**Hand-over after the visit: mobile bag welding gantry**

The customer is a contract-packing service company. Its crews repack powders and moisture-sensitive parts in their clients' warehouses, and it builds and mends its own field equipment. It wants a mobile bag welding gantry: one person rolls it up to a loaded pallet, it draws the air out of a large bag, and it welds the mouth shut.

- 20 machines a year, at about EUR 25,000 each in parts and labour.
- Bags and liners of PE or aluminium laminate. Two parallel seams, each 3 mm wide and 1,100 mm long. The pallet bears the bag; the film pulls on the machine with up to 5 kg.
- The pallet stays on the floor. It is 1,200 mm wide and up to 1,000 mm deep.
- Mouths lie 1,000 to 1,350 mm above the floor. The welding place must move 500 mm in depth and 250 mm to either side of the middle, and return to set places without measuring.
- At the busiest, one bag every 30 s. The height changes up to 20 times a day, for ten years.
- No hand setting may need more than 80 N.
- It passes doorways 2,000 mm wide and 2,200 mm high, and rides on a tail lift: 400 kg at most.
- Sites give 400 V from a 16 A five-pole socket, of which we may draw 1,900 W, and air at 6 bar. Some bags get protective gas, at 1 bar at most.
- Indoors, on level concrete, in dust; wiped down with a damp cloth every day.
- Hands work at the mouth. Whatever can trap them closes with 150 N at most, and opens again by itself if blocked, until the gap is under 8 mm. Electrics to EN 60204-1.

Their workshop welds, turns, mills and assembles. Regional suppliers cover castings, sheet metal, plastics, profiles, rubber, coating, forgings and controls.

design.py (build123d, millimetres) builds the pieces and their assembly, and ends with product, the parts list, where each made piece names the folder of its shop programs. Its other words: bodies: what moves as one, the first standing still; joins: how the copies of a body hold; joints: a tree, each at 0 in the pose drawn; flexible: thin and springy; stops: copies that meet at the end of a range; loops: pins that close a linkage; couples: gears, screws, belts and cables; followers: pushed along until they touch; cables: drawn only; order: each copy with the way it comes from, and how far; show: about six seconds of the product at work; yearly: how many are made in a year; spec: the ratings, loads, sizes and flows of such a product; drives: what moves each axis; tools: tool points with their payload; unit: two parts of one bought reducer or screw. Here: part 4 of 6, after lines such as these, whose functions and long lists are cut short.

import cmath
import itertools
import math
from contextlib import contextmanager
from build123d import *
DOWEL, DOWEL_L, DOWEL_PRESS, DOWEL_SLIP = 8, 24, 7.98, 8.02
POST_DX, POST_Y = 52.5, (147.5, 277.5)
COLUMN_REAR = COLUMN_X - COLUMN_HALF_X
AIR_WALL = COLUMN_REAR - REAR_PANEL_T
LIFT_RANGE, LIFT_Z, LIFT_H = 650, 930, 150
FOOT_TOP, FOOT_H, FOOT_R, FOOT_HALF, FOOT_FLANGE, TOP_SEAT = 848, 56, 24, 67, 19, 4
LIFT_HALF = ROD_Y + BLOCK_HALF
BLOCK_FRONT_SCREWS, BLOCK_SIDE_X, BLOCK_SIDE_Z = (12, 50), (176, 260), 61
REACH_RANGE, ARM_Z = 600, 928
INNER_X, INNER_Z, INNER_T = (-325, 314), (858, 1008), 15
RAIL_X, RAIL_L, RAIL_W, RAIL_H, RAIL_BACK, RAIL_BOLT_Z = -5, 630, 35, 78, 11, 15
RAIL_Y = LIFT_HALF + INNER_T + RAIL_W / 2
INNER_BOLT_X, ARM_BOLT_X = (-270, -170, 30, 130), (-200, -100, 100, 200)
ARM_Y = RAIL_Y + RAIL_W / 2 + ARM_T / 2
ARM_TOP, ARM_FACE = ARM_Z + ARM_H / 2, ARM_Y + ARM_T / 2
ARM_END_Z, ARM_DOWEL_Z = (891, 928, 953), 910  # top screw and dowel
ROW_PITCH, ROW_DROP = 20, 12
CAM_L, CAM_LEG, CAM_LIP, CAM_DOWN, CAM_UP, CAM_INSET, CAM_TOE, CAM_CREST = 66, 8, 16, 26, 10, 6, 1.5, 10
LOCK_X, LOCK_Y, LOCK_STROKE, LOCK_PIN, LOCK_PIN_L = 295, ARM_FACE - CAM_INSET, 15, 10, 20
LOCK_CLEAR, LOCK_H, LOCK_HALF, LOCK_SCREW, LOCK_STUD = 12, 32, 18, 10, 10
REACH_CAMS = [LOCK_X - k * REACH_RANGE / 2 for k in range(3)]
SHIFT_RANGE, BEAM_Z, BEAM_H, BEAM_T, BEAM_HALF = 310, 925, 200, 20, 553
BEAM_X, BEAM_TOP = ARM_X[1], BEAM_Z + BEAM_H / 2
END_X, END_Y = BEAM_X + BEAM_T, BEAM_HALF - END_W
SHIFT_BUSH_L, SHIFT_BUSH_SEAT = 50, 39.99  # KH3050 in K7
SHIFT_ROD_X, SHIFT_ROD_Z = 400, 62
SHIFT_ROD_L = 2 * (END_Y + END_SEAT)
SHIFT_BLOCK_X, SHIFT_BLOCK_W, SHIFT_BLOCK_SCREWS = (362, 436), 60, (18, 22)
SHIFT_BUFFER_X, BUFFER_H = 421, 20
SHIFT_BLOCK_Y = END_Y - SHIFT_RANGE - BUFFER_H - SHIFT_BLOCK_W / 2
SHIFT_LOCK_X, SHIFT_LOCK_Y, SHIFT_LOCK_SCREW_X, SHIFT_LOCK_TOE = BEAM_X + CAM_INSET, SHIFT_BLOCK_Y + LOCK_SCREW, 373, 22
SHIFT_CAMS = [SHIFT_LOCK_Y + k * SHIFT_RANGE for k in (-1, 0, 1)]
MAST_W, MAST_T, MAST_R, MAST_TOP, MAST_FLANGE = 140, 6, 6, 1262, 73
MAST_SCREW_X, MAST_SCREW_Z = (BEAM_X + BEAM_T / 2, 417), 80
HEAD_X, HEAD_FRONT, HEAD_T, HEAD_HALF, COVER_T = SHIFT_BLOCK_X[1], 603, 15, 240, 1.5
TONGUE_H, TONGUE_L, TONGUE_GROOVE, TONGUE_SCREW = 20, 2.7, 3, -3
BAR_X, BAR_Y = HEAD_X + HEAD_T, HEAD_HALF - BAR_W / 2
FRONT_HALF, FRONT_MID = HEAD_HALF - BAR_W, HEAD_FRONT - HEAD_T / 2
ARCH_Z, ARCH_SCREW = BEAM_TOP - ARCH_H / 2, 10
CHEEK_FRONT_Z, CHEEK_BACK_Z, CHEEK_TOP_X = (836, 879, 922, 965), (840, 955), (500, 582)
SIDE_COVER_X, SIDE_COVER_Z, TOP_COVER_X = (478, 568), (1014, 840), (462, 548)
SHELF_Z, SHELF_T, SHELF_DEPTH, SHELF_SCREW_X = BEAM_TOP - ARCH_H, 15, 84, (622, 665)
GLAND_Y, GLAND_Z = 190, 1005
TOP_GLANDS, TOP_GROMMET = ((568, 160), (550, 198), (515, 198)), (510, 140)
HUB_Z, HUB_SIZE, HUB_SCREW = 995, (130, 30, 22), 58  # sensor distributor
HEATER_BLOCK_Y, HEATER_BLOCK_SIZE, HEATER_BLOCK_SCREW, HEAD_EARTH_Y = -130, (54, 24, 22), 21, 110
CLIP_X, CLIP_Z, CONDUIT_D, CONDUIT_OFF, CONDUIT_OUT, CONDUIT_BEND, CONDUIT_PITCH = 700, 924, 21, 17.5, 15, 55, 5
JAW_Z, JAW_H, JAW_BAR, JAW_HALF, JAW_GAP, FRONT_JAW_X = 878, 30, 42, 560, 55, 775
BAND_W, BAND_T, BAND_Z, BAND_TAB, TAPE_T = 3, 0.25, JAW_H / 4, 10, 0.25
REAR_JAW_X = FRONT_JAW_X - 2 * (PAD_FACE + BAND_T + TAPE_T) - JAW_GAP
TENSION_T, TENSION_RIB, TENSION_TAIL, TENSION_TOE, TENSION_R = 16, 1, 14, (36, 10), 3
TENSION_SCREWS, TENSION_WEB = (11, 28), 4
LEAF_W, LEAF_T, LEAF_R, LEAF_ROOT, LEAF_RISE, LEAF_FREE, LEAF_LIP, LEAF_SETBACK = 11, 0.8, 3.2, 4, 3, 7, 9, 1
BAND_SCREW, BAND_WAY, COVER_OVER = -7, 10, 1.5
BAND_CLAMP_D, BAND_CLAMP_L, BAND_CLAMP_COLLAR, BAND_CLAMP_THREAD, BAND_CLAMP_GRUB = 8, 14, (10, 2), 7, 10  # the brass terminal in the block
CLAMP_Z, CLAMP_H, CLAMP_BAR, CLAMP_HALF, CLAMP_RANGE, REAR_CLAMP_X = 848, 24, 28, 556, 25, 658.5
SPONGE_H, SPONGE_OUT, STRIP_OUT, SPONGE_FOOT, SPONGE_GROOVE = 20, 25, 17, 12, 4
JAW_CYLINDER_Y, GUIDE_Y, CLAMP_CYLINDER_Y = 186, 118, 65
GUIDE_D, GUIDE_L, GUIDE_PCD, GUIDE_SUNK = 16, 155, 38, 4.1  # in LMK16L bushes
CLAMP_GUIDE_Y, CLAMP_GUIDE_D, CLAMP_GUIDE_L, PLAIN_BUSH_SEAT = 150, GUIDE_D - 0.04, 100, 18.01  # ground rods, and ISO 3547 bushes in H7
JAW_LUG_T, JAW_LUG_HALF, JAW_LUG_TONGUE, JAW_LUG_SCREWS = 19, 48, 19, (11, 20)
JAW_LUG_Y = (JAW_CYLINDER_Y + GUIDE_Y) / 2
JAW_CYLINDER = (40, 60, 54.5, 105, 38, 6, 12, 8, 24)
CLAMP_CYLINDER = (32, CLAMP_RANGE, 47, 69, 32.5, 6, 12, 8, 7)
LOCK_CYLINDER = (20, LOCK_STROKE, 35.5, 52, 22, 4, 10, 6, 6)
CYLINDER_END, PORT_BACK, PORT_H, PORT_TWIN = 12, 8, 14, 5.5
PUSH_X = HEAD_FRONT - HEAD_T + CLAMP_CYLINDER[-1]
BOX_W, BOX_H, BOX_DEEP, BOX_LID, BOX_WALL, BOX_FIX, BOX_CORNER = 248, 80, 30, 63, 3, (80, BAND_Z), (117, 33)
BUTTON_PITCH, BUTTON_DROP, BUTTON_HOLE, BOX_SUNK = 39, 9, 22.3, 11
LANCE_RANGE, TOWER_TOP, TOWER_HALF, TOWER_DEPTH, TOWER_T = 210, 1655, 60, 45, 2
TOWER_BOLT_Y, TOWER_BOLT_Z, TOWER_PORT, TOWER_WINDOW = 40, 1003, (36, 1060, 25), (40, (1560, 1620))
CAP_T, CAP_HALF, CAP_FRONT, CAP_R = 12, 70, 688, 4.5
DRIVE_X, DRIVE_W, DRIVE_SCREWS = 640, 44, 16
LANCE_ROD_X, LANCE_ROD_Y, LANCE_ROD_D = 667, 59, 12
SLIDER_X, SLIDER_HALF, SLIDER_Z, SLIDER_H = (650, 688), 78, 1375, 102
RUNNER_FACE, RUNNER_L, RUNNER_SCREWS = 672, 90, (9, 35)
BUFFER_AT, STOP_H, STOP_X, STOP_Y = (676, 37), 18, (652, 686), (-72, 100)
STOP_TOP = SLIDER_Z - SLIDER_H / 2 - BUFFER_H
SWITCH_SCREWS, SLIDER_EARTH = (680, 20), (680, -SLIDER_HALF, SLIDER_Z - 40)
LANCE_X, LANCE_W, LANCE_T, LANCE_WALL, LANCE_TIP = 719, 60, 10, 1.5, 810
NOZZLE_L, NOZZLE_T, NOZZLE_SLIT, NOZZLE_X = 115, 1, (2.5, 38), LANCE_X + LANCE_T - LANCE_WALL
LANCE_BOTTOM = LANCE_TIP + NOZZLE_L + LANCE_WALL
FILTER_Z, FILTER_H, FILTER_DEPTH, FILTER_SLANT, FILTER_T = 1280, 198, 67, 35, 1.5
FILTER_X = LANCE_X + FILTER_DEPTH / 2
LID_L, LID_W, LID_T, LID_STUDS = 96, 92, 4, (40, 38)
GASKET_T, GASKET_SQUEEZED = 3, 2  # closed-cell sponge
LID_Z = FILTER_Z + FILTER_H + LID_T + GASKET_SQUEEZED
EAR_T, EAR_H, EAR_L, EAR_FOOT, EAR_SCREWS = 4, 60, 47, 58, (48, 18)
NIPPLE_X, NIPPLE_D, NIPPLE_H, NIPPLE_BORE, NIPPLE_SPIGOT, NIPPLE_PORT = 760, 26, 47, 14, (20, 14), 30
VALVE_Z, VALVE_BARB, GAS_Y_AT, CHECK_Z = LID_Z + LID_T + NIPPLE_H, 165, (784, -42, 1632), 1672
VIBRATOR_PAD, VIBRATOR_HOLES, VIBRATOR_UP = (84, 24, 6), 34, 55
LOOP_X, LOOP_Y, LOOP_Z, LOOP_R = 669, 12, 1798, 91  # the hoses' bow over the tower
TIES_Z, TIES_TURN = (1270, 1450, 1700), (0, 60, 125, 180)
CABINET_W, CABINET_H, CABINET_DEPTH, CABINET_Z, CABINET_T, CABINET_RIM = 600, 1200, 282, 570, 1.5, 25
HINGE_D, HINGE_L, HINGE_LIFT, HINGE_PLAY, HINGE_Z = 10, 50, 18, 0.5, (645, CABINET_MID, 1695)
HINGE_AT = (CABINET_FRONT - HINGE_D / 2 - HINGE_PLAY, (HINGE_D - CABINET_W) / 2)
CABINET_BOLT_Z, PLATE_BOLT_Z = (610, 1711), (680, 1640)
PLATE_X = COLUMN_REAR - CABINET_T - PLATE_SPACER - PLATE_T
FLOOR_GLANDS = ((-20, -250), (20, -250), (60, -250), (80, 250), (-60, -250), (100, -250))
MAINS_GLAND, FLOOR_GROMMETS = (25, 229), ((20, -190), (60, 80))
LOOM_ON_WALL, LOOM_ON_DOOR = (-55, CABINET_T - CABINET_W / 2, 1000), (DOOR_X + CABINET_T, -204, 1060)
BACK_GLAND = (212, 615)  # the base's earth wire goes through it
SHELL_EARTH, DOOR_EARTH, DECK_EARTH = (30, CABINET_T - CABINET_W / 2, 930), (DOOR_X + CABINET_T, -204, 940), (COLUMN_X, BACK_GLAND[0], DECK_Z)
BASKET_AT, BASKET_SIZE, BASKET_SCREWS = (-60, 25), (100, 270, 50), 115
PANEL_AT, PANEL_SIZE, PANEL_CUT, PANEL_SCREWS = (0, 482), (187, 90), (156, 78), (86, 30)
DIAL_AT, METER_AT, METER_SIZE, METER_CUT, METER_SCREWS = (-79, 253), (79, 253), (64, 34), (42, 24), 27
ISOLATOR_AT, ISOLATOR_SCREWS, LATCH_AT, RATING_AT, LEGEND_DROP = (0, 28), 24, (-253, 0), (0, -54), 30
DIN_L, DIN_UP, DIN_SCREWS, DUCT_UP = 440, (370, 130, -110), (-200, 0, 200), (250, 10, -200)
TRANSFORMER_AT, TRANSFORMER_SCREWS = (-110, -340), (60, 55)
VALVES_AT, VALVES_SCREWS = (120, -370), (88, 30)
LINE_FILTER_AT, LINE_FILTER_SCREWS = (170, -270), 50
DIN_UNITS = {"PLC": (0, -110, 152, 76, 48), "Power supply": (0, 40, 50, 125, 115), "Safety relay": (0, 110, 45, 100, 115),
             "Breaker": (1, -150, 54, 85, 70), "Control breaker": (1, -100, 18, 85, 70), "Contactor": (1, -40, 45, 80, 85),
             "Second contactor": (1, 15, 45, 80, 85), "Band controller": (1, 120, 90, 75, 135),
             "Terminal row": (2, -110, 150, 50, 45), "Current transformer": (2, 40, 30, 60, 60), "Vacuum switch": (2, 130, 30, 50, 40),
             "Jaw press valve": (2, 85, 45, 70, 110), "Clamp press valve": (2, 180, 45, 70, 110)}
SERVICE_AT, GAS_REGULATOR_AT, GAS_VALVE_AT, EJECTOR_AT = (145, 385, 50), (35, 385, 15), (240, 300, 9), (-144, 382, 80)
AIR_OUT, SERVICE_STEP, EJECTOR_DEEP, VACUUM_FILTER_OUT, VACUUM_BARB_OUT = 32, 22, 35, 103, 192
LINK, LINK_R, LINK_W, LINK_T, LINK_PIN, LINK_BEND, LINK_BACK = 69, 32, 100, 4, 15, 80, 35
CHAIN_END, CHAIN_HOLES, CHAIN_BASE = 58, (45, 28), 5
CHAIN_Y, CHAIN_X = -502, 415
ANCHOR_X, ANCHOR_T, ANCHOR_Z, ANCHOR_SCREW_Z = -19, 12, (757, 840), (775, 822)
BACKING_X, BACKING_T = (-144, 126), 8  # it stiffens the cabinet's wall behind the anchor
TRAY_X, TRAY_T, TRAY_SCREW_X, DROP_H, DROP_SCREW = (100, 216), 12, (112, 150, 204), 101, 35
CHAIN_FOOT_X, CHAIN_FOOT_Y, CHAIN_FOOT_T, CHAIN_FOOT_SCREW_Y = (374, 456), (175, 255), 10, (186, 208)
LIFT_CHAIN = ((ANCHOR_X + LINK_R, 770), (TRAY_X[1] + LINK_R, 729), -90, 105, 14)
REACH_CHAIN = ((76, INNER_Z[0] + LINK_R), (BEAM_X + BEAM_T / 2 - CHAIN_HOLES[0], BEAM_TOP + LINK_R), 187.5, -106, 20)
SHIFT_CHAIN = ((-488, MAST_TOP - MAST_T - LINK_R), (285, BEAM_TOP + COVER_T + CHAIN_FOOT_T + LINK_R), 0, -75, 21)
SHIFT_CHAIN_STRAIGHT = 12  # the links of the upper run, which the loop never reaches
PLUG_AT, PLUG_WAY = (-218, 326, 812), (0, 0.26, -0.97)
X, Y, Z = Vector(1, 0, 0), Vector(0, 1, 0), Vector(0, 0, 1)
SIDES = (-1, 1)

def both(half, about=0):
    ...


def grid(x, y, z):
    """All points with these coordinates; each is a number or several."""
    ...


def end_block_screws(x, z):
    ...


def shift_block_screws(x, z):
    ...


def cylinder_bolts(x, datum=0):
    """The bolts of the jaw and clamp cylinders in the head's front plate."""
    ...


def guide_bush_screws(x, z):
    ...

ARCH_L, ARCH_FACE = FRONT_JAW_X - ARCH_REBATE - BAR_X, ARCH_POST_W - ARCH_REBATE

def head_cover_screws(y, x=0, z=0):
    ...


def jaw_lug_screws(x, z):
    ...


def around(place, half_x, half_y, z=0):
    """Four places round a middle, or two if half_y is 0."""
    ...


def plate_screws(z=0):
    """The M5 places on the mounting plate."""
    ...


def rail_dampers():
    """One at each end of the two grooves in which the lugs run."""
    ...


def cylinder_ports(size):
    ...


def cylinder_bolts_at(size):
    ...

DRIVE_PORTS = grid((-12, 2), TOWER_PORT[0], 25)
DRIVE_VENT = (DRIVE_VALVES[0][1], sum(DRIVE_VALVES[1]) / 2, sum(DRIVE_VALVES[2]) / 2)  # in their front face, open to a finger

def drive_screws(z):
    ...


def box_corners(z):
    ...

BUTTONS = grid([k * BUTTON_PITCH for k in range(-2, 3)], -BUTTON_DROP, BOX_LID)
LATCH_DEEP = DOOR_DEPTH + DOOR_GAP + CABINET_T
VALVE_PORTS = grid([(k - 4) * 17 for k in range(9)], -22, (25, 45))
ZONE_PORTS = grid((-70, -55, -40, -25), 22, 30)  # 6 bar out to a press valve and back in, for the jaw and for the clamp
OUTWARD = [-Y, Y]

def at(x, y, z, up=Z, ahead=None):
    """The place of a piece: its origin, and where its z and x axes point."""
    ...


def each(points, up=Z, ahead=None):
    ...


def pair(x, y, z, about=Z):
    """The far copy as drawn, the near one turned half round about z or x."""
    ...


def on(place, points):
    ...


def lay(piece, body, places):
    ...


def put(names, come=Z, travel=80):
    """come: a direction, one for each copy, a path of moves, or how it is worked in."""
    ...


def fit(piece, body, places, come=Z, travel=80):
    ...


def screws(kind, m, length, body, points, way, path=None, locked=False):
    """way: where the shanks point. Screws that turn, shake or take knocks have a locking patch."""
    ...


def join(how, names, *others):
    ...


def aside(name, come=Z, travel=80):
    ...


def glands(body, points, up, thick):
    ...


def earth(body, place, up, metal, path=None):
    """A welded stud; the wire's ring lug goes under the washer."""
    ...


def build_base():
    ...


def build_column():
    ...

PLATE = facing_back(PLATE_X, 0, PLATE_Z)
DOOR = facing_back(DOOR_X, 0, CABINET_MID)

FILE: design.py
def build_cabinet():
    inside = COLUMN_REAR - CABINET_T
    with aside("cabinet", -X):
        shell, = fit("Cabinet shell", "frame", at(COLUMN_REAR, 0, CABINET_Z))
        ends = fit("Cabinet floor", "frame", at(COLUMN_REAR, 0, CABINET_Z), -Z) + fit("Cabinet roof", "frame", at(COLUMN_REAR, 0, CABINET_Z + CABINET_H, -Z))
        join("weld", ends, shell)
        join("weld", fit("Hinge pin half", "frame", each([(*HINGE_AT, z) for z in HINGE_Z]), -X), shell)
        earth("frame", SHELL_EARTH, Y, shell, (Y * 60, -X * 300))
        glands("frame", [(x, y, CABINET_Z) for x, y in FLOOR_GLANDS + (MAINS_GLAND,)], -Z, CABINET_T)
        glands("frame", [(COLUMN_REAR, *BACK_GLAND)], X, CABINET_T)
        join("snap", fit("Grommet", "frame", each([(x, y, CABINET_Z) for x, y in FLOOR_GROMMETS]), Z, 10), ends[0])
        join("glue", fit("Loom clamp", "frame", at(*LOOM_ON_WALL, Y, Z), Y), shell)
        fit("Wire basket", "frame", at(*BASKET_AT, CABINET_Z), -Z)
        screws("Button screw", 5, 8, "frame", grid(BASKET_AT[0], both(BASKET_SCREWS, BASKET_AT[1]), CABINET_Z + CABINET_T), -Z)
        fit("Chain anchor", "frame", at(ANCHOR_X, -CABINET_W / 2, ANCHOR_Z[0]), -Y)
        fit("Anchor backing", "frame", at(0, CABINET_T - CABINET_W / 2, sum(ANCHOR_Z) / 2), (Y * 60, -X * 300))
        screws("Washer bolt", 6, 25, "frame", grid(ANCHOR_X - ANCHOR_T / 2, CABINET_T + BACKING_T - CABINET_W / 2, ANCHOR_SCREW_Z), -Y, (Y * 60, -X * 200))
    screws("Panel screw", 6, 10, "frame", grid(inside, both(POST_Y[0]), CABINET_BOLT_Z), X)
    fit("Plate spacer", "frame", each(grid(inside, both(POST_Y[0]), PLATE_BOLT_Z), -X), -X)
    with aside("mounting plate", -X, 300):
        fit("Mounting plate", "frame", PLATE)
        places = plate_screws()
        rails = fit("DIN rail", "frame", [PLATE * Pos(0, up) for up in DIN_UP], -X)
        fit("Wiring duct", "frame", [PLATE * Pos(0, up) for up in DUCT_UP], -X)
        for name, place in (("Transformer", TRANSFORMER_AT), ("Valve terminal", VALVES_AT), ("Line filter", LINE_FILTER_AT)):
            fit(name, "frame", PLATE * Pos(*place), -X)
        for points, thick in zip(places, (1, 2, 3, 3, 3)):
            screws("Button screw", 5, 8 if thick < 3 else 10, "frame", on(PLATE * Pos(0, 0, thick), points), X)
        for name, (rail, along, *_) in DIN_UNITS.items():
            join("snap", fit(name, "frame", PLATE * Pos(along, DIN_UP[rail]), -X, 20), rails[rail])
    screws("Cap screw", 6, 35, "frame", grid(PLATE_X, both(POST_Y[0]), PLATE_BOLT_Z), X)


def build_door():
    front = lambda place, out=0, right=0, up=0: DOOR * Pos(place[0] + right, place[1] + up, out)
    behind = lambda points, deep=CABINET_T: on(DOOR * Pos(0, 0, -deep), points)
    with aside("door", (Z * (HINGE_LIFT + 1), -Y * 6.5, -X * 120)):
        door, = fit("Door", "door", DOOR)
        join("weld", fit("Hinge eye half", "door", each([(*HINGE_AT, z) for z in HINGE_Z]), X), door)
        earth("door", DOOR_EARTH, X, door)
        carrier = join("glue", fit("Seal carrier", "door", DOOR, X), door)
        join("glue", fit("Door seal", "door", DOOR, X), *carrier)
        join("glue", fit("Loom clamp", "door", at(*LOOM_ON_DOOR, X, Z), X), door)
        panel = lay("Operator panel", "door", front(PANEL_AT))
        put(panel + join("glue", lay("Display", "door", front(PANEL_AT, 8, -13, 14)), *panel), -X)
        put(lay("Meter", "door", front(METER_AT)) + lay("Meter window", "door", front(METER_AT, 5)), -X)
        screws("Button screw", 4, 6, "door", behind(around(PANEL_AT, *PANEL_SCREWS) + around(METER_AT, METER_SCREWS, 0)), -X)
        fit("Dial", "door", front(DIAL_AT), -X)
        put(lay("Latch housing", "door", front(LATCH_AT)) + lay("Latch spindle", "latch", front(LATCH_AT)), -X)
        fit("Panel nut", "door", each(behind([(*DIAL_AT, 0), (*LATCH_AT, 0)]), X), X, 40)
        fit("Latch tongue", "latch", front(LATCH_AT, -LATCH_DEEP), X)
        screws("Panel screw", 5, 10, "latch", behind([(*LATCH_AT, 0)], LATCH_DEEP + 3), -X)
        put(lay("Isolator front", "door", front(ISOLATOR_AT)) + lay("Isolator handle", "door", front(ISOLATOR_AT, 20)), -X)
        fit("Isolator", "door", front(ISOLATOR_AT, -CABINET_T), X)
        screws("Button screw", 4, 12, "door", behind(around(ISOLATOR_AT, ISOLATOR_SCREWS, ISOLATOR_SCREWS), CABINET_T + 3), -X)
        join("glue", fit("Legend plate", "door", [front(place, up=-LEGEND_DROP) for place in (DIAL_AT, METER_AT)], -X), door)
        join("glue", fit("Rating plate", "door", front(RATING_AT), -X), door)


def build_lock(name, body, place, ports):
    """place: where the pin's axis meets the guide block's underside."""
    top = at(place[0], place[1], place[2] + LOCK_H, -Z, ports)
    with aside(name):
        put(lay("Lock cylinder", body, top) + lay("Lock piston", name, top * Pos(0, 0, LOCK_STROKE)))
        # The studs of lock pins and push rods are set with thread locker
        fit("Lock pin", name, at(place[0], place[1], place[2] + LOCK_H - LOCK_CYLINDER[-1] - LOCK_STROKE - LOCK_PIN_L), -Z, 20)
    screws("Cap screw", 4, 60, body, on(top * Pos(0, 0, -LOCK_CYLINDER[3]), cylinder_bolts_at(LOCK_CYLINDER)), -Z)
    LOCKS[name] = (body, top)


def build_arms():
    for side, name in zip(SIDES, ("near", "far")):
        out, flip = Y * side, Z * side
        with aside(name + " arm", out):
            plate, middle = at(0, side * (LIFT_HALF + INNER_T / 2), ARM_Z), at(RAIL_X, side * RAIL_Y, ARM_Z, flip)
            inner = fit("Inner plate", "lift", plate)
            join("press", fit("Dowel", "lift", plate * Pos(LOCK_X, 0, INNER_Z[1] - ARM_Z - DOWEL_L / 2)), *inner)
            put(lay("Fixed rail", "lift", at(RAIL_X, side * (RAIL_Y - RAIL_W / 2), ARM_Z, flip)) + lay("Middle rail", "rails", middle)
                + lay("Rail damper", "rails", [middle * Pos(*point) for point in rail_dampers()])
                + lay("Moving rail", "reach", at(RAIL_X, side * (RAIL_Y + RAIL_W / 2), ARM_Z, flip, -X)), out)
            screws("Flange bolt", 10, 25, "lift", grid(INNER_BOLT_X, side * LIFT_HALF, both(RAIL_BOLT_Z, ARM_Z)), out)
        screws("Washer bolt", 8, 30, "lift", grid(BLOCK_SIDE_X, side * (LIFT_HALF + INNER_T), both(BLOCK_SIDE_Z, LIFT_Z)), -out)
        with aside(name + " outer arm", out):
            arm = fit("Arm", "reach", at(0, side * ARM_Y, ARM_Z))
            join("press", fit("Dowel", "reach", at(BEAM_X - DOWEL_L / 2, side * ARM_Y, ARM_DOWEL_Z, X), X), *arm)
        screws("Flange bolt", 10, 30, "reach", grid(ARM_BOLT_X, side * ARM_FACE, both(RAIL_BOLT_Z, ARM_Z)), -out)
        fit("Cam", "reach", [pair(x, ARM_FACE, ARM_TOP)[side > 0] for x in REACH_CAMS], out)
        screws("Cap screw", 6, 20, "reach", grid([x for cam in REACH_CAMS for x in both(ROW_PITCH / 2, cam)], side * (ARM_FACE + CAM_LEG / 2), ARM_TOP - ROW_DROP), -out)
        fit("Reach lock block", "lift", pair(LOCK_X, LOCK_Y, ARM_TOP + LOCK_CLEAR)[side > 0])
        screws("Button screw", 6, 25, "lift", grid(both(LOCK_SCREW, LOCK_X), side * (LIFT_HALF + INNER_T / 2), ARM_TOP + LOCK_CLEAR + LOCK_H), -Z)
        build_lock(name + " lock", "lift", (LOCK_X, side * LOCK_Y, ARM_TOP + LOCK_CLEAR), -out)
    with aside("chain tray", -Z, 20):
        fit("Chain tray", "lift", at(TRAY_X[1], CHAIN_Y, INNER_Z[0]))
        fit("Drop plate", "lift", at(TRAY_X[1], CHAIN_Y, INNER_Z[0] - TRAY_T), -Z)
        screws("Button screw", 5, 25, "lift", grid(TRAY_X[1] - TRAY_T / 2, both(DROP_SCREW, CHAIN_Y), INNER_Z[0]), -Z)
    screws("Cap screw", 6, 25, "lift", grid(TRAY_SCREW_X, -LIFT_HALF - INNER_T / 2, INNER_Z[0] - TRAY_T), Z)
    with aside("beam", X):
        fit("Beam", "reach", at(BEAM_X, 0, BEAM_Z))
        fit("Cam", "reach", each(grid(BEAM_X, SHIFT_CAMS, BEAM_TOP), Z, Y), -X)
        screws("Cap screw", 6, 20, "reach", grid(BEAM_X - CAM_LEG / 2, [y for cam in SHIFT_CAMS for y in both(ROW_PITCH / 2, cam)], BEAM_TOP - ROW_DROP), X)
    screws("Washer bolt", 8, 35, "reach", grid(END_X, both(ARM_Y), ARM_END_Z), -X, locked=True)


HEAD_INSIDE = HEAD_FRONT - HEAD_T
HUB, HEATER_BLOCK = each(grid(BAR_X, (0, HEATER_BLOCK_Y), HUB_Z), X, Y)
JAW_CYLINDERS = each(grid(HEAD_INSIDE, both(JAW_CYLINDER_Y), JAW_Z), X, Z)
CLAMP_CYLINDERS = each(grid(HEAD_INSIDE, both(CLAMP_CYLINDER_Y), CLAMP_Z), X, Z)
SHIFT_BUFFERS = {name: at(SHIFT_BUFFER_X, out.Y * (SHIFT_BLOCK_Y + SHIFT_BLOCK_W / 2), BEAM_Z, out) for name, out in zip(("near plunger", "far plunger"), OUTWARD)}


def build_head():
    front, = fit("Head front", "head", at(HEAD_FRONT, 0, BEAM_Z))
    join("press", fit("Plain bush", "head", each(grid(HEAD_INSIDE, both(CLAMP_GUIDE_Y), CLAMP_Z), X), X), front)
    fit("Guide bush", "head", each(grid(HEAD_INSIDE, both(GUIDE_Y), JAW_Z), X), -X)
    screws("Cap screw", 4, 8, "head", guide_bush_screws(HEAD_INSIDE - 6 + GUIDE_SUNK, JAW_Z), X)
    for name, body, places in (("Jaw", "jaw", JAW_CYLINDERS), ("Clamp", "clamp", CLAMP_CYLINDERS)):
        for place in places:
            put(lay(name + " cylinder", "head", place) + lay(name + " piston", body, place), -X)
    screws("Hex bolt", 6, 25, "head", cylinder_bolts(HEAD_FRONT), -X, locked=True)
    fit("Jaw guide rod", "jaw", each(grid(REAR_JAW_X - JAW_LUG_T, both(GUIDE_Y), JAW_Z), -X), X, 150)
    fit("Clamp guide rod", "clamp", each(grid(REAR_CLAMP_X - CLAMP_GUIDE_L, both(CLAMP_GUIDE_Y), CLAMP_Z), X), X)
    fit("Push rod", "clamp", each(grid(PUSH_X, both(CLAMP_CYLINDER_Y), CLAMP_Z), X), X)
    fit("Front gland", "head", each(grid(HEAD_FRONT, both(GLAND_Y), GLAND_Z), X, Z), X)
    for side, name in zip(SIDES, ("near", "far")):
        with aside(name + " cheek", Y * side):
            fit("Head cheek " + name, "head", at(BAR_X, side * BAR_Y, BEAM_Z))
            fit("Arch bar " + name, "head", at(BAR_X, side * BAR_Y, ARCH_Z))
            screws("Cap screw", 6, 40, "head", grid(CHEEK_TOP_X, side * BAR_Y, BEAM_TOP - 7), -Z)
        screws("Cap screw", 6, 25, "head", grid(FRONT_MID, side * (HEAD_HALF - 6.5), both(ARCH_SCREW, ARCH_Z) + CHEEK_FRONT_Z), -Y * side)
    with aside("head back", -X):
        fit("Head back", "head", at(HEAD_X, 0, BEAM_Z))
        for y, out, place, (name, buffer) in zip(both(SHIFT_BLOCK_Y), OUTWARD, pair(SHIFT_ROD_X, SHIFT_BLOCK_Y, BEAM_Z, X), SHIFT_BUFFERS.items()):
            holder, = fit("Shift block", "head", place, -X)
            put(lay("Shift buffer", "head", buffer) + lay("Shift plunger", name, buffer), out)
            join("press", fit("Shift bush", "head", each(grid(SHIFT_ROD_X, y - SHIFT_BUSH_L / 2, both(SHIFT_ROD_Z, BEAM_Z)), Y), Y), holder)
        screws("Cap screw", 8, 30, "head", shift_block_screws(BAR_X, BEAM_Z), -X)
        fit("Sensor distributor", "head", HUB, X)
        fit("Heater block", "head", HEATER_BLOCK, X)
        screws("Button screw", 4, 12, "head", grid(BAR_X + 6, both(HUB_SCREW) + both(HEATER_BLOCK_SCREW, HEATER_BLOCK_Y), HUB_Z), -X)
        screws("Flange bolt", 5, 8, "head", [(BAR_X, HEAD_EARTH_Y, HUB_Z)], -X, locked=True)
    screws("Cap screw", 8, 20, "head", grid(HEAD_X + 9, both(BAR_Y), (ARCH_Z, *CHEEK_BACK_Z)), X)
    fit("Shelf", "head", at(HEAD_FRONT, 0, SHELF_Z), X)
    screws("Cap screw", 6, 25, "head", grid(SHELF_SCREW_X, both(BAR_Y), SHELF_Z - SHELF_T), Z)
    for side in SIDES:
        fit("Head side cover", "head", at(HEAD_X, side * (HEAD_HALF + COVER_T / 2), BEAM_Z), Y * side)
        screws("Button screw", 5, 10, "head", head_cover_screws(side * (HEAD_HALF + COVER_T)), -Y * side)
    top = BEAM_TOP + COVER_T
    with aside("top cover"):
        cover, = fit("Head top cover", "head", at(HEAD_X, 0, BEAM_TOP))
        glands("head", [(x, y, top) for x, y in TOP_GLANDS], Z, COVER_T)
        join("snap", fit("Grommet", "head", at(*TOP_GROMMET, BEAM_TOP), Z, 10), cover)
    screws("Button screw", 5, 8, "head", grid(TOP_COVER_X, both(BAR_Y), top), -Z)
    fit("Chain foot", "head", at(CHAIN_X, SHIFT_CHAIN[1][0], top))
    screws("Cap screw", 6, 16, "head", grid(HEAD_X + HEAD_T / 2, CHAIN_FOOT_SCREW_Y, top + CHAIN_FOOT_T - 6.5), -Z)


def build_shift():
    with aside("head on its rods", X):
        build_head()
        fit("Shift rod", "reach", each(grid(SHIFT_ROD_X, -SHIFT_ROD_L / 2, both(SHIFT_ROD_Z, BEAM_Z)), Y), Y, 760)
        fit("End block", "reach", pair(END_X, END_Y, BEAM_Z, X), OUTWARD)
        screws("Washer bolt", 8, 35, "reach", grid(SHIFT_ROD_X, BEAM_HALF, both(SHIFT_ROD_Z, BEAM_Z)), -Y)
    screws("Washer bolt", 6, 35, "reach", end_block_screws(BEAM_X, BEAM_Z), X)
    fit("Chain mast", "reach", at(BEAM_X, -BEAM_HALF, BEAM_Z), -Y)
    screws("Cap screw", 8, 40, "reach", grid(SHIFT_ROD_X, -BEAM_HALF - MAST_T, both(SHIFT_ROD_Z, BEAM_Z)), Y)
    screws("Cap screw", 6, 16, "reach", grid(MAST_SCREW_X, -BEAM_HALF - MAST_T, both(MAST_SCREW_Z, BEAM_Z)), Y)
    place = (SHIFT_LOCK_X, SHIFT_LOCK_Y, BEAM_TOP + LOCK_CLEAR)
    fit("Shift lock block", "head", at(*place))
    screws("Cap screw", 6, 35, "head", grid(SHIFT_LOCK_SCREW_X, both(LOCK_SCREW, SHIFT_LOCK_Y), BEAM_TOP + SHIFT_LOCK_TOE), -Z)
    build_lock("shift lock", "head", place, X)


def build_jaw_bar(name, body, place, way):
    """One bar with its band; way: toward the film."""
    bar, = fit(name, body, place)
    join("glue", fit("Jaw pad", body, place, way), bar)
    ends = [(place * Rot(90 - 90 * side, 0, 0) * Pos(0, JAW_HALF, 0), way.rotate(Axis.Z, 90) * side) for side in SIDES]
    for end, out in ends:
        fit("Tension block", body, end, out)
        screws("Cap screw", 4, 12, body, on(end, grid(TENSION_SCREWS, TENSION_WEB, 0)), -out, locked=True)
        fit("Band clamp", body, each(on(end, [(BAND_SCREW, TENSION_T, 0)]), out, way), -out, 20)
        fit("Grub screw", body, each(on(end, [(0.5 - TENSION_TAIL, TENSION_T - BAND_CLAMP_GRUB, 0)]), -way), -way, 10)
        fit("Tension spring", body, end, out)
    fit("Heater band", body, place, "threaded")
    for end, out in ends:
        screws("Panel screw", 4, 6, body, on(end, [(BAND_SCREW, TENSION_T + LEAF_T + BAND_T, 0)]), -out, locked=True)
    join("glue", fit("Band cover", body, place, way), bar)


BOX = at(FRONT_JAW_X, 0, JAW_Z, X, Y)

def build_jaws():
    fit("Jaw lug", "jaw", each(grid(REAR_JAW_X, both(JAW_LUG_Y), JAW_Z)), X)
    screws("Cap screw", 8, 20, "jaw", grid(REAR_JAW_X - 9, [*both(JAW_CYLINDER_Y), *both(GUIDE_Y)], JAW_Z), -X)
    with aside("rear jaw", X):
        for name, z in zip(("Rear jaw bar", "Rear upper jaw bar"), both(BAND_Z, JAW_Z)):
            with aside(name.lower()):
                build_jaw_bar(name, "jaw", at(REAR_JAW_X, 0, z), X)
    screws("Cap screw", 5, 30, "jaw", jaw_lug_screws(REAR_JAW_X, JAW_Z + JAW_H / 2 + 6), -Z)
    bar, = fit("Rear clamp bar", "clamp", at(REAR_CLAMP_X, 0, CLAMP_Z), X)
    for m, y in ((6, CLAMP_CYLINDER_Y), (8, CLAMP_GUIDE_Y)):
        screws("Cap screw", m, 25, "clamp", grid(REAR_CLAMP_X + CLAMP_BAR - SPONGE_GROOVE - 9, both(y), CLAMP_Z), -X)
    join("glue", fit("Sponge", "clamp", at(REAR_CLAMP_X + CLAMP_BAR, 0, CLAMP_Z), X), bar)
    face, conduit = FRONT_JAW_X + ARCH_FACE, FRONT_JAW_X + CONDUIT_OUT
    with aside("front jaw", X):
        for name, z in zip(("lower", "upper"), both(BAND_Z, JAW_Z)):
            with aside(f"front {name} jaw bar"):
                build_jaw_bar("Front jaw bar", "head", at(FRONT_JAW_X, 0, z, Z, -X), -X)
        fit("Arch post", "head", each(grid(FRONT_JAW_X, both(BAR_Y), JAW_Z)), X)
        screws("Cap screw", 6, 40, "head", grid(face - 6.5, both(BAR_Y), both(BAND_Z, JAW_Z)), -X)
        bar, = fit("Front clamp bar", "head", at(FRONT_JAW_X, 0, CLAMP_Z, Z, -X), -X)
        screws("Cap screw", 8, 40, "head", grid(face - 8.5, both(BAR_Y), CLAMP_Z), -X)
        join("glue", fit("Clamp strip", "head", at(FRONT_JAW_X - CLAMP_BAR, 0, CLAMP_Z, Z, -X), -X), bar)
    screws("Cap screw", 8, 45, "head", grid(face - 8.5, both(BAR_Y), ARCH_Z + TONGUE_SCREW), -X, locked=True)
    clips = []
    for side in SIDES:
        inward = -Y * side
        places = [(CLIP_X, side * FRONT_HALF, ARCH_Z), (conduit, side * FRONT_HALF, CLIP_Z)]
        clips.append(fit("Conduit clip", "head", [at(*places[0], inward, X), at(*places[1], inward, Z)], inward, 20))
        screws("Button screw", 4, 12, "head", [tuple(Vector(p) + inward * 4) for p in places], -inward)
    fit("Button box", "head", BOX, X)
    screws("Panel screw", 5, 12, "head", grid(FRONT_JAW_X + BOX_WALL, both(BOX_FIX[0]), both(BOX_FIX[1], JAW_Z)), -X)
    fit("Front gland", "head", at(conduit, BOX_W / 2, JAW_Z, Y, Z), Y, 15)
    fit("Blanking plug", "head", at(conduit, -BOX_W / 2, JAW_Z, -Y, Z), -Y, 15)
    for side, held in zip(SIDES, clips):
        join("clamp", held, *fit("Conduit", "head", at(0, side * (FRONT_HALF - CONDUIT_OFF), 0), "threaded"))
    lid = BOX * Pos(0, 0, BOX_DEEP)
    parts = lay("Button lid", "head", lid) + lay("Button holder", "head", [lid * Pos(*p) for p in BUTTONS])
    for name, point in zip(("Release button", "Release button", "Start button", "Reset button", "Stop button"), BUTTONS):
        parts += lay(name, "head", lid * Pos(*point) * Pos(0, 0, 5))
    put(parts + lay("Stop collar", "head", lid * Pos(*BUTTONS[-1]) * Pos(0, 0, 9)), X)
    screws("Cap screw", 4, 60, "head", on(lid, box_corners(BOX_LID - BOX_SUNK)), -X)


SLANT = Z.rotate(Axis.Y, FILTER_SLANT)
VIBRATOR = at(*(Vector(LANCE_X + LANCE_T, 0, FILTER_Z) + SLANT * VIBRATOR_UP), X.rotate(Axis.Y, FILTER_SLANT), SLANT)
GAS_ELBOW = at(NIPPLE_X + NIPPLE_D / 2, 0, LID_Z + LID_T + NIPPLE_PORT, X, Z.rotate(Axis.X, 30))
SWITCH = at(SWITCH_SCREWS[0], SLIDER_HALF, SLIDER_Z, Y, -X)
EAR_POINTS = grid(SLIDER_X[1] + EAR_T, both(EAR_SCREWS[0]), both(EAR_SCREWS[1], SLIDER_Z))


def build_lance():
    rods = grid(LANCE_ROD_X, both(LANCE_ROD_Y), 0)
    lifted = lambda z: [(x, y, z) for x, y, _ in rods]
    tower, = fit("Tower", "head", at(HEAD_FRONT, 0, SHELF_Z))
    join("snap", fit("Tower grommet", "head", at(HEAD_FRONT, *TOWER_PORT[:2], X), X, 10), tower)
    screws("Button screw", 6, 12, "head", grid(HEAD_FRONT + TOWER_T, both(TOWER_BOLT_Y), TOWER_BOLT_Z), -X, locked=True)
    fit("Lance rod", "head", each(lifted(SHELF_Z - TOP_SEAT)))
    screws("Button screw", 6, 20, "head", lifted(SHELF_Z - SHELF_T), Z, locked=True)
    with aside("lance stop", Z, 400):
        fit("Lance stop", "head", at(LANCE_ROD_X, 0, STOP_TOP))
        fit("Buffer", "head", each(grid(BUFFER_AT[0], both(BUFFER_AT[1]), STOP_TOP)))
    for y, turn in zip(both(LANCE_ROD_Y), (230, 30)):
        fit("Clamp lever", "head", at(STOP_X[1] + 1, y, STOP_TOP - STOP_H / 2, X, (-Z).rotate(Axis.X, turn)), X)
    put(lay("Rodless cylinder", "head", at(DRIVE_X, 0, SHELF_Z)) + lay("Runner", "lance", at(DRIVE_X, 0, SLIDER_Z)), Z, 700)
    screws("Cap screw", 5, 25, "head", on(Pos(DRIVE_X, 0, 0), drive_screws(SHELF_Z - SHELF_T)), Z, locked=True)
    fit("Vent valve", "head", each(on(Pos(DRIVE_X, 0, SHELF_Z), [DRIVE_VENT]), X), X, 20)
    with aside("slider", Z, 340):
        slider, = fit("Slider", "lance", at(LANCE_ROD_X, 0, SLIDER_Z))
        for way in (Z, -Z):
            join("press", fit("Small ball bush", "lance", each(lifted(SLIDER_Z + way.Z * (SLIDER_H / 2 - 2)), -way), way), slider)
    screws("Cap screw", 5, 16, "lance", grid(SLIDER_X[1] - 8, both(RUNNER_SCREWS[0]), both(RUNNER_SCREWS[1], SLIDER_Z)), -X)
    fit("Tower cap", "head", at(DRIVE_X, 0, TOWER_TOP - CAP_T))
    screws("Cap screw", 5, 16, "head", on(Pos(DRIVE_X, 0, 0), drive_screws(TOWER_TOP - 5.5)), -Z, locked=True)
    screws("Button screw", 6, 20, "head", lifted(TOWER_TOP), -Z, locked=True)
    screws("Button screw", 5, 10, "head", grid(HEAD_FRONT, both(TOWER_BOLT_Y), TOWER_TOP - CAP_T / 2), X, locked=True)
    put(lay("Safety switch", "lance", SWITCH) + lay("Switch plug", "lance", at(SWITCH_SCREWS[0], SLIDER_HALF + 15, SLIDER_Z + 19)), Y)
    screws("Cap screw", 4, 35, "lance", on(SWITCH, grid(0, both(SWITCH_SCREWS[1] / 2), 26.5)), -Y)
    with aside("lance", (X * 0.5, Z * 120)):
        shell, = fit("Filter shell", "lance", at(LANCE_X, 0, FILTER_Z))
        wall, = join("weld", fit("Filter front", "lance", at(LANCE_X, 0, FILTER_Z), X), shell)
        tube = join("weld", fit("Lance", "lance", at(LANCE_X + LANCE_T / 2, 0, LANCE_BOTTOM), -Z), shell, wall)
        end = join("weld", fit("Lance end", "lance", at(LANCE_X + LANCE_T / 2, 0, LANCE_TIP + NOZZLE_L), -Z), *tube)
        face = join("weld", fit("Nozzle face", "lance", at(NOZZLE_X, 0, LANCE_TIP), -Z), *end)
        join("weld", fit("Nozzle back", "lance", at(NOZZLE_X, 0, LANCE_TIP), -Z), *end, *face)
        join("weld", fit("Filter flange", "lance", at(FILTER_X, 0, FILTER_Z + FILTER_H)), shell, wall)
        join("weld", fit("Lance ear", "lance", pair(SLIDER_X[1], LANCE_W / 2, SLIDER_Z, X), OUTWARD), shell)
        join("weld", fit("Vibrator pad", "lance", VIBRATOR, X), wall)
        foot, out = VIBRATOR * Pos(0, 0, VIBRATOR_PAD[2]), X.rotate(Axis.Y, FILTER_SLANT)
        put(lay("Vibrator", "lance", foot) + lay("Vibrator insert", "lance", foot), out)
        screws("Cap screw", 5, 12, "lance", on(foot, grid(both(VIBRATOR_HOLES), 0, 7)), -out)
        studs = lambda z: grid(both(LID_STUDS[0], FILTER_X), both(LID_STUDS[1]), z)
        screws("Button screw", 5, 20, "lance", studs(FILTER_Z + FILTER_H), Z)
        fit("Filter gasket", "lance", at(FILTER_X, 0, LID_Z - GASKET_SQUEEZED))
        with aside("filter lid", Z, 130):
            lid, = fit("Filter lid", "lance", at(FILTER_X, 0, LID_Z))
            join("weld", fit("Nipple", "lance", at(NIPPLE_X, 0, LID_Z + LID_T)), lid)
            fit("Filter cartridge", "lance", at(NIPPLE_X, 0, LID_Z), -Z)
            fit("Gas elbow", "lance", GAS_ELBOW, X)
        fit("Wing nut", "lance", each(studs(LID_Z + LID_T)), Z, 15)
        fit("Coaxial valve", "lance", at(NIPPLE_X, 0, VALVE_Z))
    screws("Button screw", 5, 12, "lance", [point for point in EAR_POINTS if point != EAR_POINTS[1]], -X)
    fit("Star knob", "lance", at(*EAR_POINTS[1], X), X, 20)
    screws("Flange bolt", 5, 8, "lance", [SLIDER_EARTH], Y)
    fit("Gas fork", "lance", at(*GAS_Y_AT), -Y)
    fit("Check valve", "lance", each(grid(GAS_Y_AT[0], both(9.5, GAS_Y_AT[1]), CHECK_Z)), Z)


def chain_pivots(start, end, heading, radius, links, travel=0):
    """The pivots of a chain, as complex numbers: a straight run, a loop, and a straight run to the moving end."""
    start, end, way = complex(*start), complex(*end) + travel, cmath.rect(1, math.radians(heading))
    run = (links * LINK - math.pi * abs(radius) + ((end - start) / way).real) / 2

    def along(s):
        turn = way * cmath.rect(1, min(max(s - run, 0), arc) / radius)
        return start + way * min(s, run) + 1j * radius * (way - turn) + turn * max(s - run - arc, 0)

    for _ in range(30):
        rest = end - start - way * (run + 1j * radius)
        leave = cmath.phase(rest) + math.asin(radius / abs(rest))
        arc = abs(radius) * ((leave - math.radians(heading)) * math.copysign(1, radius) % math.tau)
        pivots, s = [start], 0
        for _ in range(links):
            for _ in range(9):
                s += LINK - abs(along(s) - pivots[-1])
            pivots.append(along(s))
        run += ((pivots[-1] - end) * cmath.rect(1, -leave)).real / 2
    return pivots


class Chain:
    """An energy chain between two bodies. level: the plane's horizontal axis; headings and bases: of its two end brackets."""

    def __init__(self, name, shape, ends, level, origin, headings, bases, way, rigid=0):
        self.name, self.shape, self.ends, self.level, self.origin = name, shape, ends, level, origin
        self.headings, self.bases, self.way, self.rigid = headings, bases, way, rigid
        self.pivots, self.hand = chain_pivots(*shape), math.copysign(1, shape[3])
        self.axis = level.cross(Z) * self.hand
        self.bodies = [ends[0] if k < rigid else f"{name} link {k + 1}" for k in range(shape[4])]

    def vector(self, c):
        return self.level * c.real + Z * c.imag

    def point(self, k):
        return self.origin + self.vector(self.pivots[k])

    def direction(self, k):
        return (self.point(k + 1) - self.point(k)).normalized()

    def bends(self, travel=0):
        """The angle at each pivot, toward the inside of the loop."""
        pivots = chain_pivots(*self.shape, travel * self.way)
        ways = [self.headings[0], *(b - a for a, b in zip(pivots, pivots[1:])), self.headings[1]]
        return [self.hand * math.degrees(cmath.phase(b / a)) for a, b in zip(ways, ways[1:])]

    def bracket(self, end):
        return at(*self.point(-end), -self.bases[end], self.vector(self.headings[end]) * (2 * end - 1))

    def bracket_screws(self, end, up):
        return on(self.bracket(end), grid(CHAIN_HOLES[0], both(CHAIN_HOLES[1]), up - LINK_R))


CHAINS = [Chain("Lift chain", LIFT_CHAIN, ("frame", "lift"), X, Y * CHAIN_Y, (-1j, 1j), (-X, -X), 1j),
          Chain("Reach chain", REACH_CHAIN, ("lift", "reach"), X, Y * CHAIN_Y, (-1, 1), (-Z, -Z), 1),
          Chain("Shift chain", SHIFT_CHAIN, ("reach", "head"), Y, X * CHAIN_X, (1, -1), (Z, -Z), 1, SHIFT_CHAIN_STRAIGHT)]


def build_chains():
    for chain in CHAINS:
        for end, name in enumerate(("eye end", "pin end")):
            fit(f"{chain.name} {name}", chain.ends[end], chain.bracket(end), -chain.bases[end], 10)
            screws("Cap screw", 6, 12 if chain.ends[end] == "head" else 16, chain.ends[end], chain.bracket_screws(end, CHAIN_BASE), chain.bases[end])
        links = [fit(chain.name + " link", body, at(*chain.point(k), chain.axis.cross(chain.direction(k)), chain.direction(k)), "opened")
                 for k, body in enumerate(chain.bodies)]
        for k in range(1, chain.rigid):  # these links are hinged too, but lie straight over the whole travel
            join("linked", links[k], *links[k - 1])
    fit("Dome nut", "reach", each(CHAINS[2].bracket_screws(0, -MAST_T)), Z, 15)


CASTORS, LOCKS = [], {}
PLUG = at(*PLUG_AT, Vector(PLUG_WAY))
for build in (build_base, build_column, build_cabinet, build_door, build_arms, build_shift, build_jaws, build_lance, build_chains):
    build()
fit("Mains plug", "plug", PLUG, -X)


# ---------------------------------------------------------------- hoses and cables

EARTH = "green-yellow plastic"
HOSE, GAS, AIR, BLUE, LEAD, CORD = "#b9cdbf rubber", "#e8d020 plastic", "#3f8f9c plastic", "#3d62a8 plastic", "black rubber", "#55585e rubber"
CABLES, LEAD_TIES = [], (300, 480)
TIES = {"head": each(grid(LOOP_X - LOOP_R, LOOP_Y, TIES_Z), Z, -X),
        "lance": [Pos(LOOP_X, LOOP_Y * (1 - turn / 180), LOOP_Z) * Rot(0, turn, 0) * at(-LOOP_R, 0, 0, Z, -X) for turn in TIES_TURN]}


def way(body, *stations):
    """Stations are pairs of a point and a direction."""
    return [[body, [round(c, 1) for c in Vector(point)], [round(c, 3) for c in Vector(heading).normalized()]] for point, heading in stations]


def cable(d, finish, *ways):
    CABLES.append({"d": d, "finish": finish, "through": sum(ways, [])})


def in_lane(lane, body, point, heading, across, wide=1, high=1):
    heading = Vector(heading).normalized()
    left = heading.cross(Vector(across)).normalized()
    return way(body, (Vector(point) + left.cross(heading) * lane[0] * wide + left * lane[1] * high, heading))


def in_chain(lane, chain):
    stations = []
    for k, body in enumerate(chain.bodies):
        middle, heading = (chain.point(k) + chain.point(k + 1)) / 2, chain.direction(k)
        stations += in_lane(lane, body, middle, heading, *((Y, 1.3, 1) if chain.level == X else (heading.cross(X), 1, 1.3)))
    return stations


def under_cabinet(lane):
    return in_lane(lane, "frame", (20, -338, 530), (0.55, -0.8, 0.05), Z)


def to_carriage(lane):
    return (in_lane(lane, "frame", (115, -425, 600), (0.5, -0.25, 0.85), (0, 1, 0.3)) + in_lane(lane, "frame", (152, -450, 730), (0, -0.2, 1), Y)
            + in_lane(lane, "frame", (84, -488, 804), (-1, -0.35, 0), Y) + in_chain(lane, CHAINS[0]) + in_lane(lane, "lift", (256, CHAIN_Y, 835), (0.02, 0, 1), Y, 1.3))


def to_head(lane):
    return (to_carriage(lane) + in_lane(lane, "lift", (182, CHAIN_Y, 912), -X, Y, 1.3) + in_chain(lane, CHAINS[1])
            + in_lane(lane, "reach", (338, CHAIN_Y, 1066), (1, 0, 0.2), Y, 1.3) + in_lane(lane, "reach", (CHAIN_X - 3, CHAIN_Y - 12, 1152), Z, Y)
            + in_chain(lane, CHAINS[2]) + in_lane(lane, "head", (CHAIN_X, 230, 1076), (0, -1, 0.1), Z, 1, 1.3))


def over_tower(out, side):
    """Up behind the tower and over its top, this far outside and beside the suction hose."""
    return (way("head", ((444 - out, 100, 1066 + out), (0.25, -1, 0)), ((515, 22 + side, 1072 + out), (1, -0.35, 0.2)), ((LOOP_X - LOOP_R - out, LOOP_Y + side, 1165), Z))
            + [station for body, ties in TIES.items() for tie in ties for station in way(body, ((tie * Pos(out, -side)).position, tie.z_axis.direction))])


def down_grommet(slot):
    """Through the cabinet's floor, side by side."""
    place = Vector(*FLOOR_GROMMETS[0], CABINET_Z) + Vector(slot % 4 - 1.5, slot // 4 - 0.4) * 6.2
    return (place + Z * 30, -Z), (place - Z * 15, -Z)


def wire_up_air():
    x, (service, level, _), regulator, valve = AIR_WALL - AIR_OUT, SERVICE_AT, GAS_REGULATOR_AT[0], GAS_VALVE_AT
    barb, (down_x, down_y), (up_x, up_y) = AIR_WALL - VACUUM_BARB_OUT, *FLOOR_GROMMETS
    valves = PLATE * Pos(*VALVES_AT)
    outlets = on(valves * Pos(0, -8), VALVE_PORTS)
    inlet, = on(valves, [(-90, 0, 35)])

    lane = (-13, -13)
    cable(24, HOSE, way("frame", ((barb, EJECTOR_AT[0], 462), Z), ((barb + 22, EJECTOR_AT[0] - 76, 538), (0.35, -1, -0.05))), under_cabinet(lane), to_head(lane),
          over_tower(0, 0), way("lance", ((NIPPLE_X, 0, VALVE_Z + VALVE_BARB), -Z)))
    cable(10, GAS, way("frame", ((x, valve[0] - 44, valve[1] - 16), -Z), ((x, 145, 232), -Y), ((x, regulator + 38, level - 30), Z)))
    # Two yellow tubes feed the lance, each from a normally closed 2/2 valve and at 1 bar at most: protective gas, and air that blows its filter clean
    sources = [way("frame", ((x, regulator - 38, level + 10), Z), ((x - 20, -70, 500), (-0.3, -1, 0.1)), ((10, -230, 500), (-0.2, -1, 0))),
               way("frame", (outlets[16], -Z), *[((down_x - 4.5, down_y - 11, z), -Z) for z in (600, 560)], ((10, -255, 512), -Y))]
    for source, lane, side in zip(sources, ((-19, 17), (-8, 19)), SIDES):
        y = GAS_Y_AT[1] + side * 8.5
        cable(10, GAS, source, under_cabinet(lane), to_head(lane), over_tower(17, -14 + side * 5.5),
              way("lance", ((GAS_Y_AT[0], GAS_Y_AT[1] + side * 9.5, CHECK_Z + 52), -Z), ((GAS_Y_AT[0], GAS_Y_AT[1] + side * 9.5, CHECK_Z), -Z), ((GAS_Y_AT[0], y, GAS_Y_AT[2] + 15), -Z)))
    cable(10, GAS, way("lance", (Vector(GAS_Y_AT) - Z * 15, -Z), ((GAS_ELBOW * Pos(22, 0, 17)).position, -GAS_ELBOW.x_axis.direction)))
    cable(10, AIR, way("frame", ((x, service - 49, level + 25), Z), ((up_x, up_y, 545), Z), ((up_x, up_y, 600), Z), ((68, 20, inlet[2]), -Y), (inlet, -Y)))
    ejector = lambda right, out: (AIR_WALL - EJECTOR_DEEP - out, EJECTOR_AT[0] - right, EJECTOR_AT[1])
    cable(8, AIR, way("frame", (outlets[14], -Z), *[((down_x + 5, down_y - 11, z), -Z) for z in (600, 555)], ((0, -235, 440), -Z), (ejector(80, 12), X)))
    switch = (PLATE * Pos(*terminal("Vacuum switch", -1)[:3])).position
    cable(4, AIR, way("frame", (ejector(48, 8), -X), ((50, -192, 425), Z), ((62, -120, 515), Y), ((up_x, up_y - 10, 552), Z), ((up_x, up_y - 10, 600), Z),
                      ((5, 5, 780), Z), ((35, switch.Y, 993), (1, 0, 0.5)), (switch, Z)))

    def from_valve(k, lane):
        return way("frame", (outlets[k], -Z), *down_grommet(min(k, k // 2 + 3)), ((10 + lane[1] / 2, -255, 512 + lane[0] / 3), -Y)) + under_cabinet(lane)

    for k, lane in enumerate(((3, 4), (11, 4), (19, 4), (19, 12))):
        size, places = ((JAW_CYLINDER, JAW_CYLINDERS), (CLAMP_CYLINDER, CLAMP_CYLINDERS))[k // 2]
        near, far = (on(place * Pos(PORT_H - 6, 0, 0), cylinder_ports(size)) for place in places)
        entry = Vector(*TOP_GROMMET, 0) + Vector(8 * (k % 2) - 4, 4 - 8 * (k // 2))
        cable(6, AIR, from_valve(k, lane), to_head(lane), way("head", ((462, entry.Y + 22, 1108 + 3 * k), (1, -0.7, 0)), (entry + Z * 1050, -Z), (entry + Z * 1015, -Z), (far[k % 2], -Z)))
        cable(6, AIR, way("head", (far[2 + k % 2], Z), ((far[k % 2][0], 0, far[0][2] + 50), -Y), (near[k % 2], -Z)))
    for k, (lane, port) in enumerate(zip(((-5, 4), (3, 12)), on(Pos(DRIVE_X, 0, SHELF_Z + 12), DRIVE_PORTS)), 4):
        level = TOWER_PORT[1] + 8 * (k - 4.5)
        cable(6, AIR, from_valve(k, lane), to_head(lane), way("head", ((470, 70, 1095 + 2 * k), (0.8, -0.6, 0)), ((HEAD_FRONT - 8, TOWER_PORT[0], level), X), (port, -Z)))
    lane = (-21, 4)
    cable(6, AIR, from_valve(6, lane), to_head(lane), over_tower(15, 6), way("lance", ((NIPPLE_X + 60, 0, VALVE_Z + 125), -Z), ((NIPPLE_X + 60, 0, VALVE_Z + 104), -Z)))
    lane = (-13, 4)
    cable(6, AIR, from_valve(8, lane), to_head(lane), over_tower(2, -16),
          way("lance", ((NIPPLE_X + 4, -34, 1640), -Z), ((812, -56, 1480), (0.2, -0.1, -1)), ((820, -64, 1320), -Z), ((VIBRATOR * Pos(-11, 16, VIBRATOR_PAD[2] + 68)).position, Y)))

    lifts = {name: on(top * Pos(PORT_H - 6, 0, 0), cylinder_ports(LOCK_CYLINDER))[::2] for name, (_, top) in LOCKS.items()}
    lane = (4, 20)
    cable(6, AIR, from_valve(10, lane), to_head(lane), way("head", ((400, 185, 1086), -Y), (min(lifts["shift lock"], key=lambda p: p[1]), -X)))
    (feed, link), lane = sorted(lifts["near lock"]), (13, 20)
    cable(6, AIR, from_valve(12, lane), to_carriage(lane), way("lift", ((246, -464, 980), Z), ((246, -430, 1012), (0, 1, 0.4)), ((262, -368, 1045), (1, 0.3, -0.3)), (feed, -Y)))
    cable(6, AIR, way("lift", (link, Y), ((link[0], -340, 1034), Y), ((link[0], 0, 1012), Y), ((link[0], 340, 1034), Y), (max(lifts["far lock"]), Y)))

    for k, (x_port, y_port, z_port) in enumerate(ZONE_PORTS):
        right, up, _, duct = terminal(("Jaw press valve", "Clamp press valve")[k // 2], -1, 20 * (k % 2) - 10)
        cable(6, AIR, plate_way(((VALVES_AT[0] + x_port, VALVES_AT[1] + y_port + 8, z_port), (0, 1, 0)), (((VALVES_AT[0] + x_port + right) / 2, duct - 45, 66 + 7 * (k // 2)), (k // 2, 1, 0.2)),
                                ((right, duct + 25, 66), (0, 1, 0)), ((right, up, 66), (0, 1, 0))))

    # The supply hose hangs coiled on the far arm
    coil = [((-236 - 5 * k, 400 - 73 * math.cos(k * math.pi / 2), 897 + 134 * math.sin(k * math.pi / 2)), (-0.03, math.sin(k * math.pi / 2), math.cos(k * math.pi / 2))) for k in range(14)]
    cable(10, BLUE, way("frame", ((x, service + 67, SERVICE_AT[1]), Y), ((-30, 300, 440), (-0.8, 0.3, 0.5))), way("lift", ((-255, 292, 740), (-0.1, 0.1, 1)), *coil))


def terminal(name, edge, along=0):
    """A rail unit's top (1) or bottom (-1) terminal: its place on the mounting plate, its depth, and the duct that it faces."""
    rail, x, _, high, _ = DIN_UNITS[name]
    return x + along, DIN_UP[rail] + edge * high / 2, 22, DUCT_UP[rail - (edge > 0)]


def plate_way(*stations):
    return way("frame", *[((PLATE * Pos(*point)).position, (-heading[2], -heading[0], heading[1])) for point, heading in stations])


def into_duct(end, toward, depth):
    x, y, deep, duct = end
    gap, up = 20 * round(x / 20), math.copysign(1, duct - y)
    over = [((x, duct - 42 * up, deep - 30), (0, up, -2))] if deep > 100 else []
    return [((x, y, deep), (0, up, 0)), *over, ((gap, duct - 17 * up, depth), (0, up, 0)), ((gap + 17 * toward, duct, depth), (toward, 0, 0))]


def backward(stations):
    return [(point, tuple(-c for c in heading)) for point, heading in stations[::-1]]
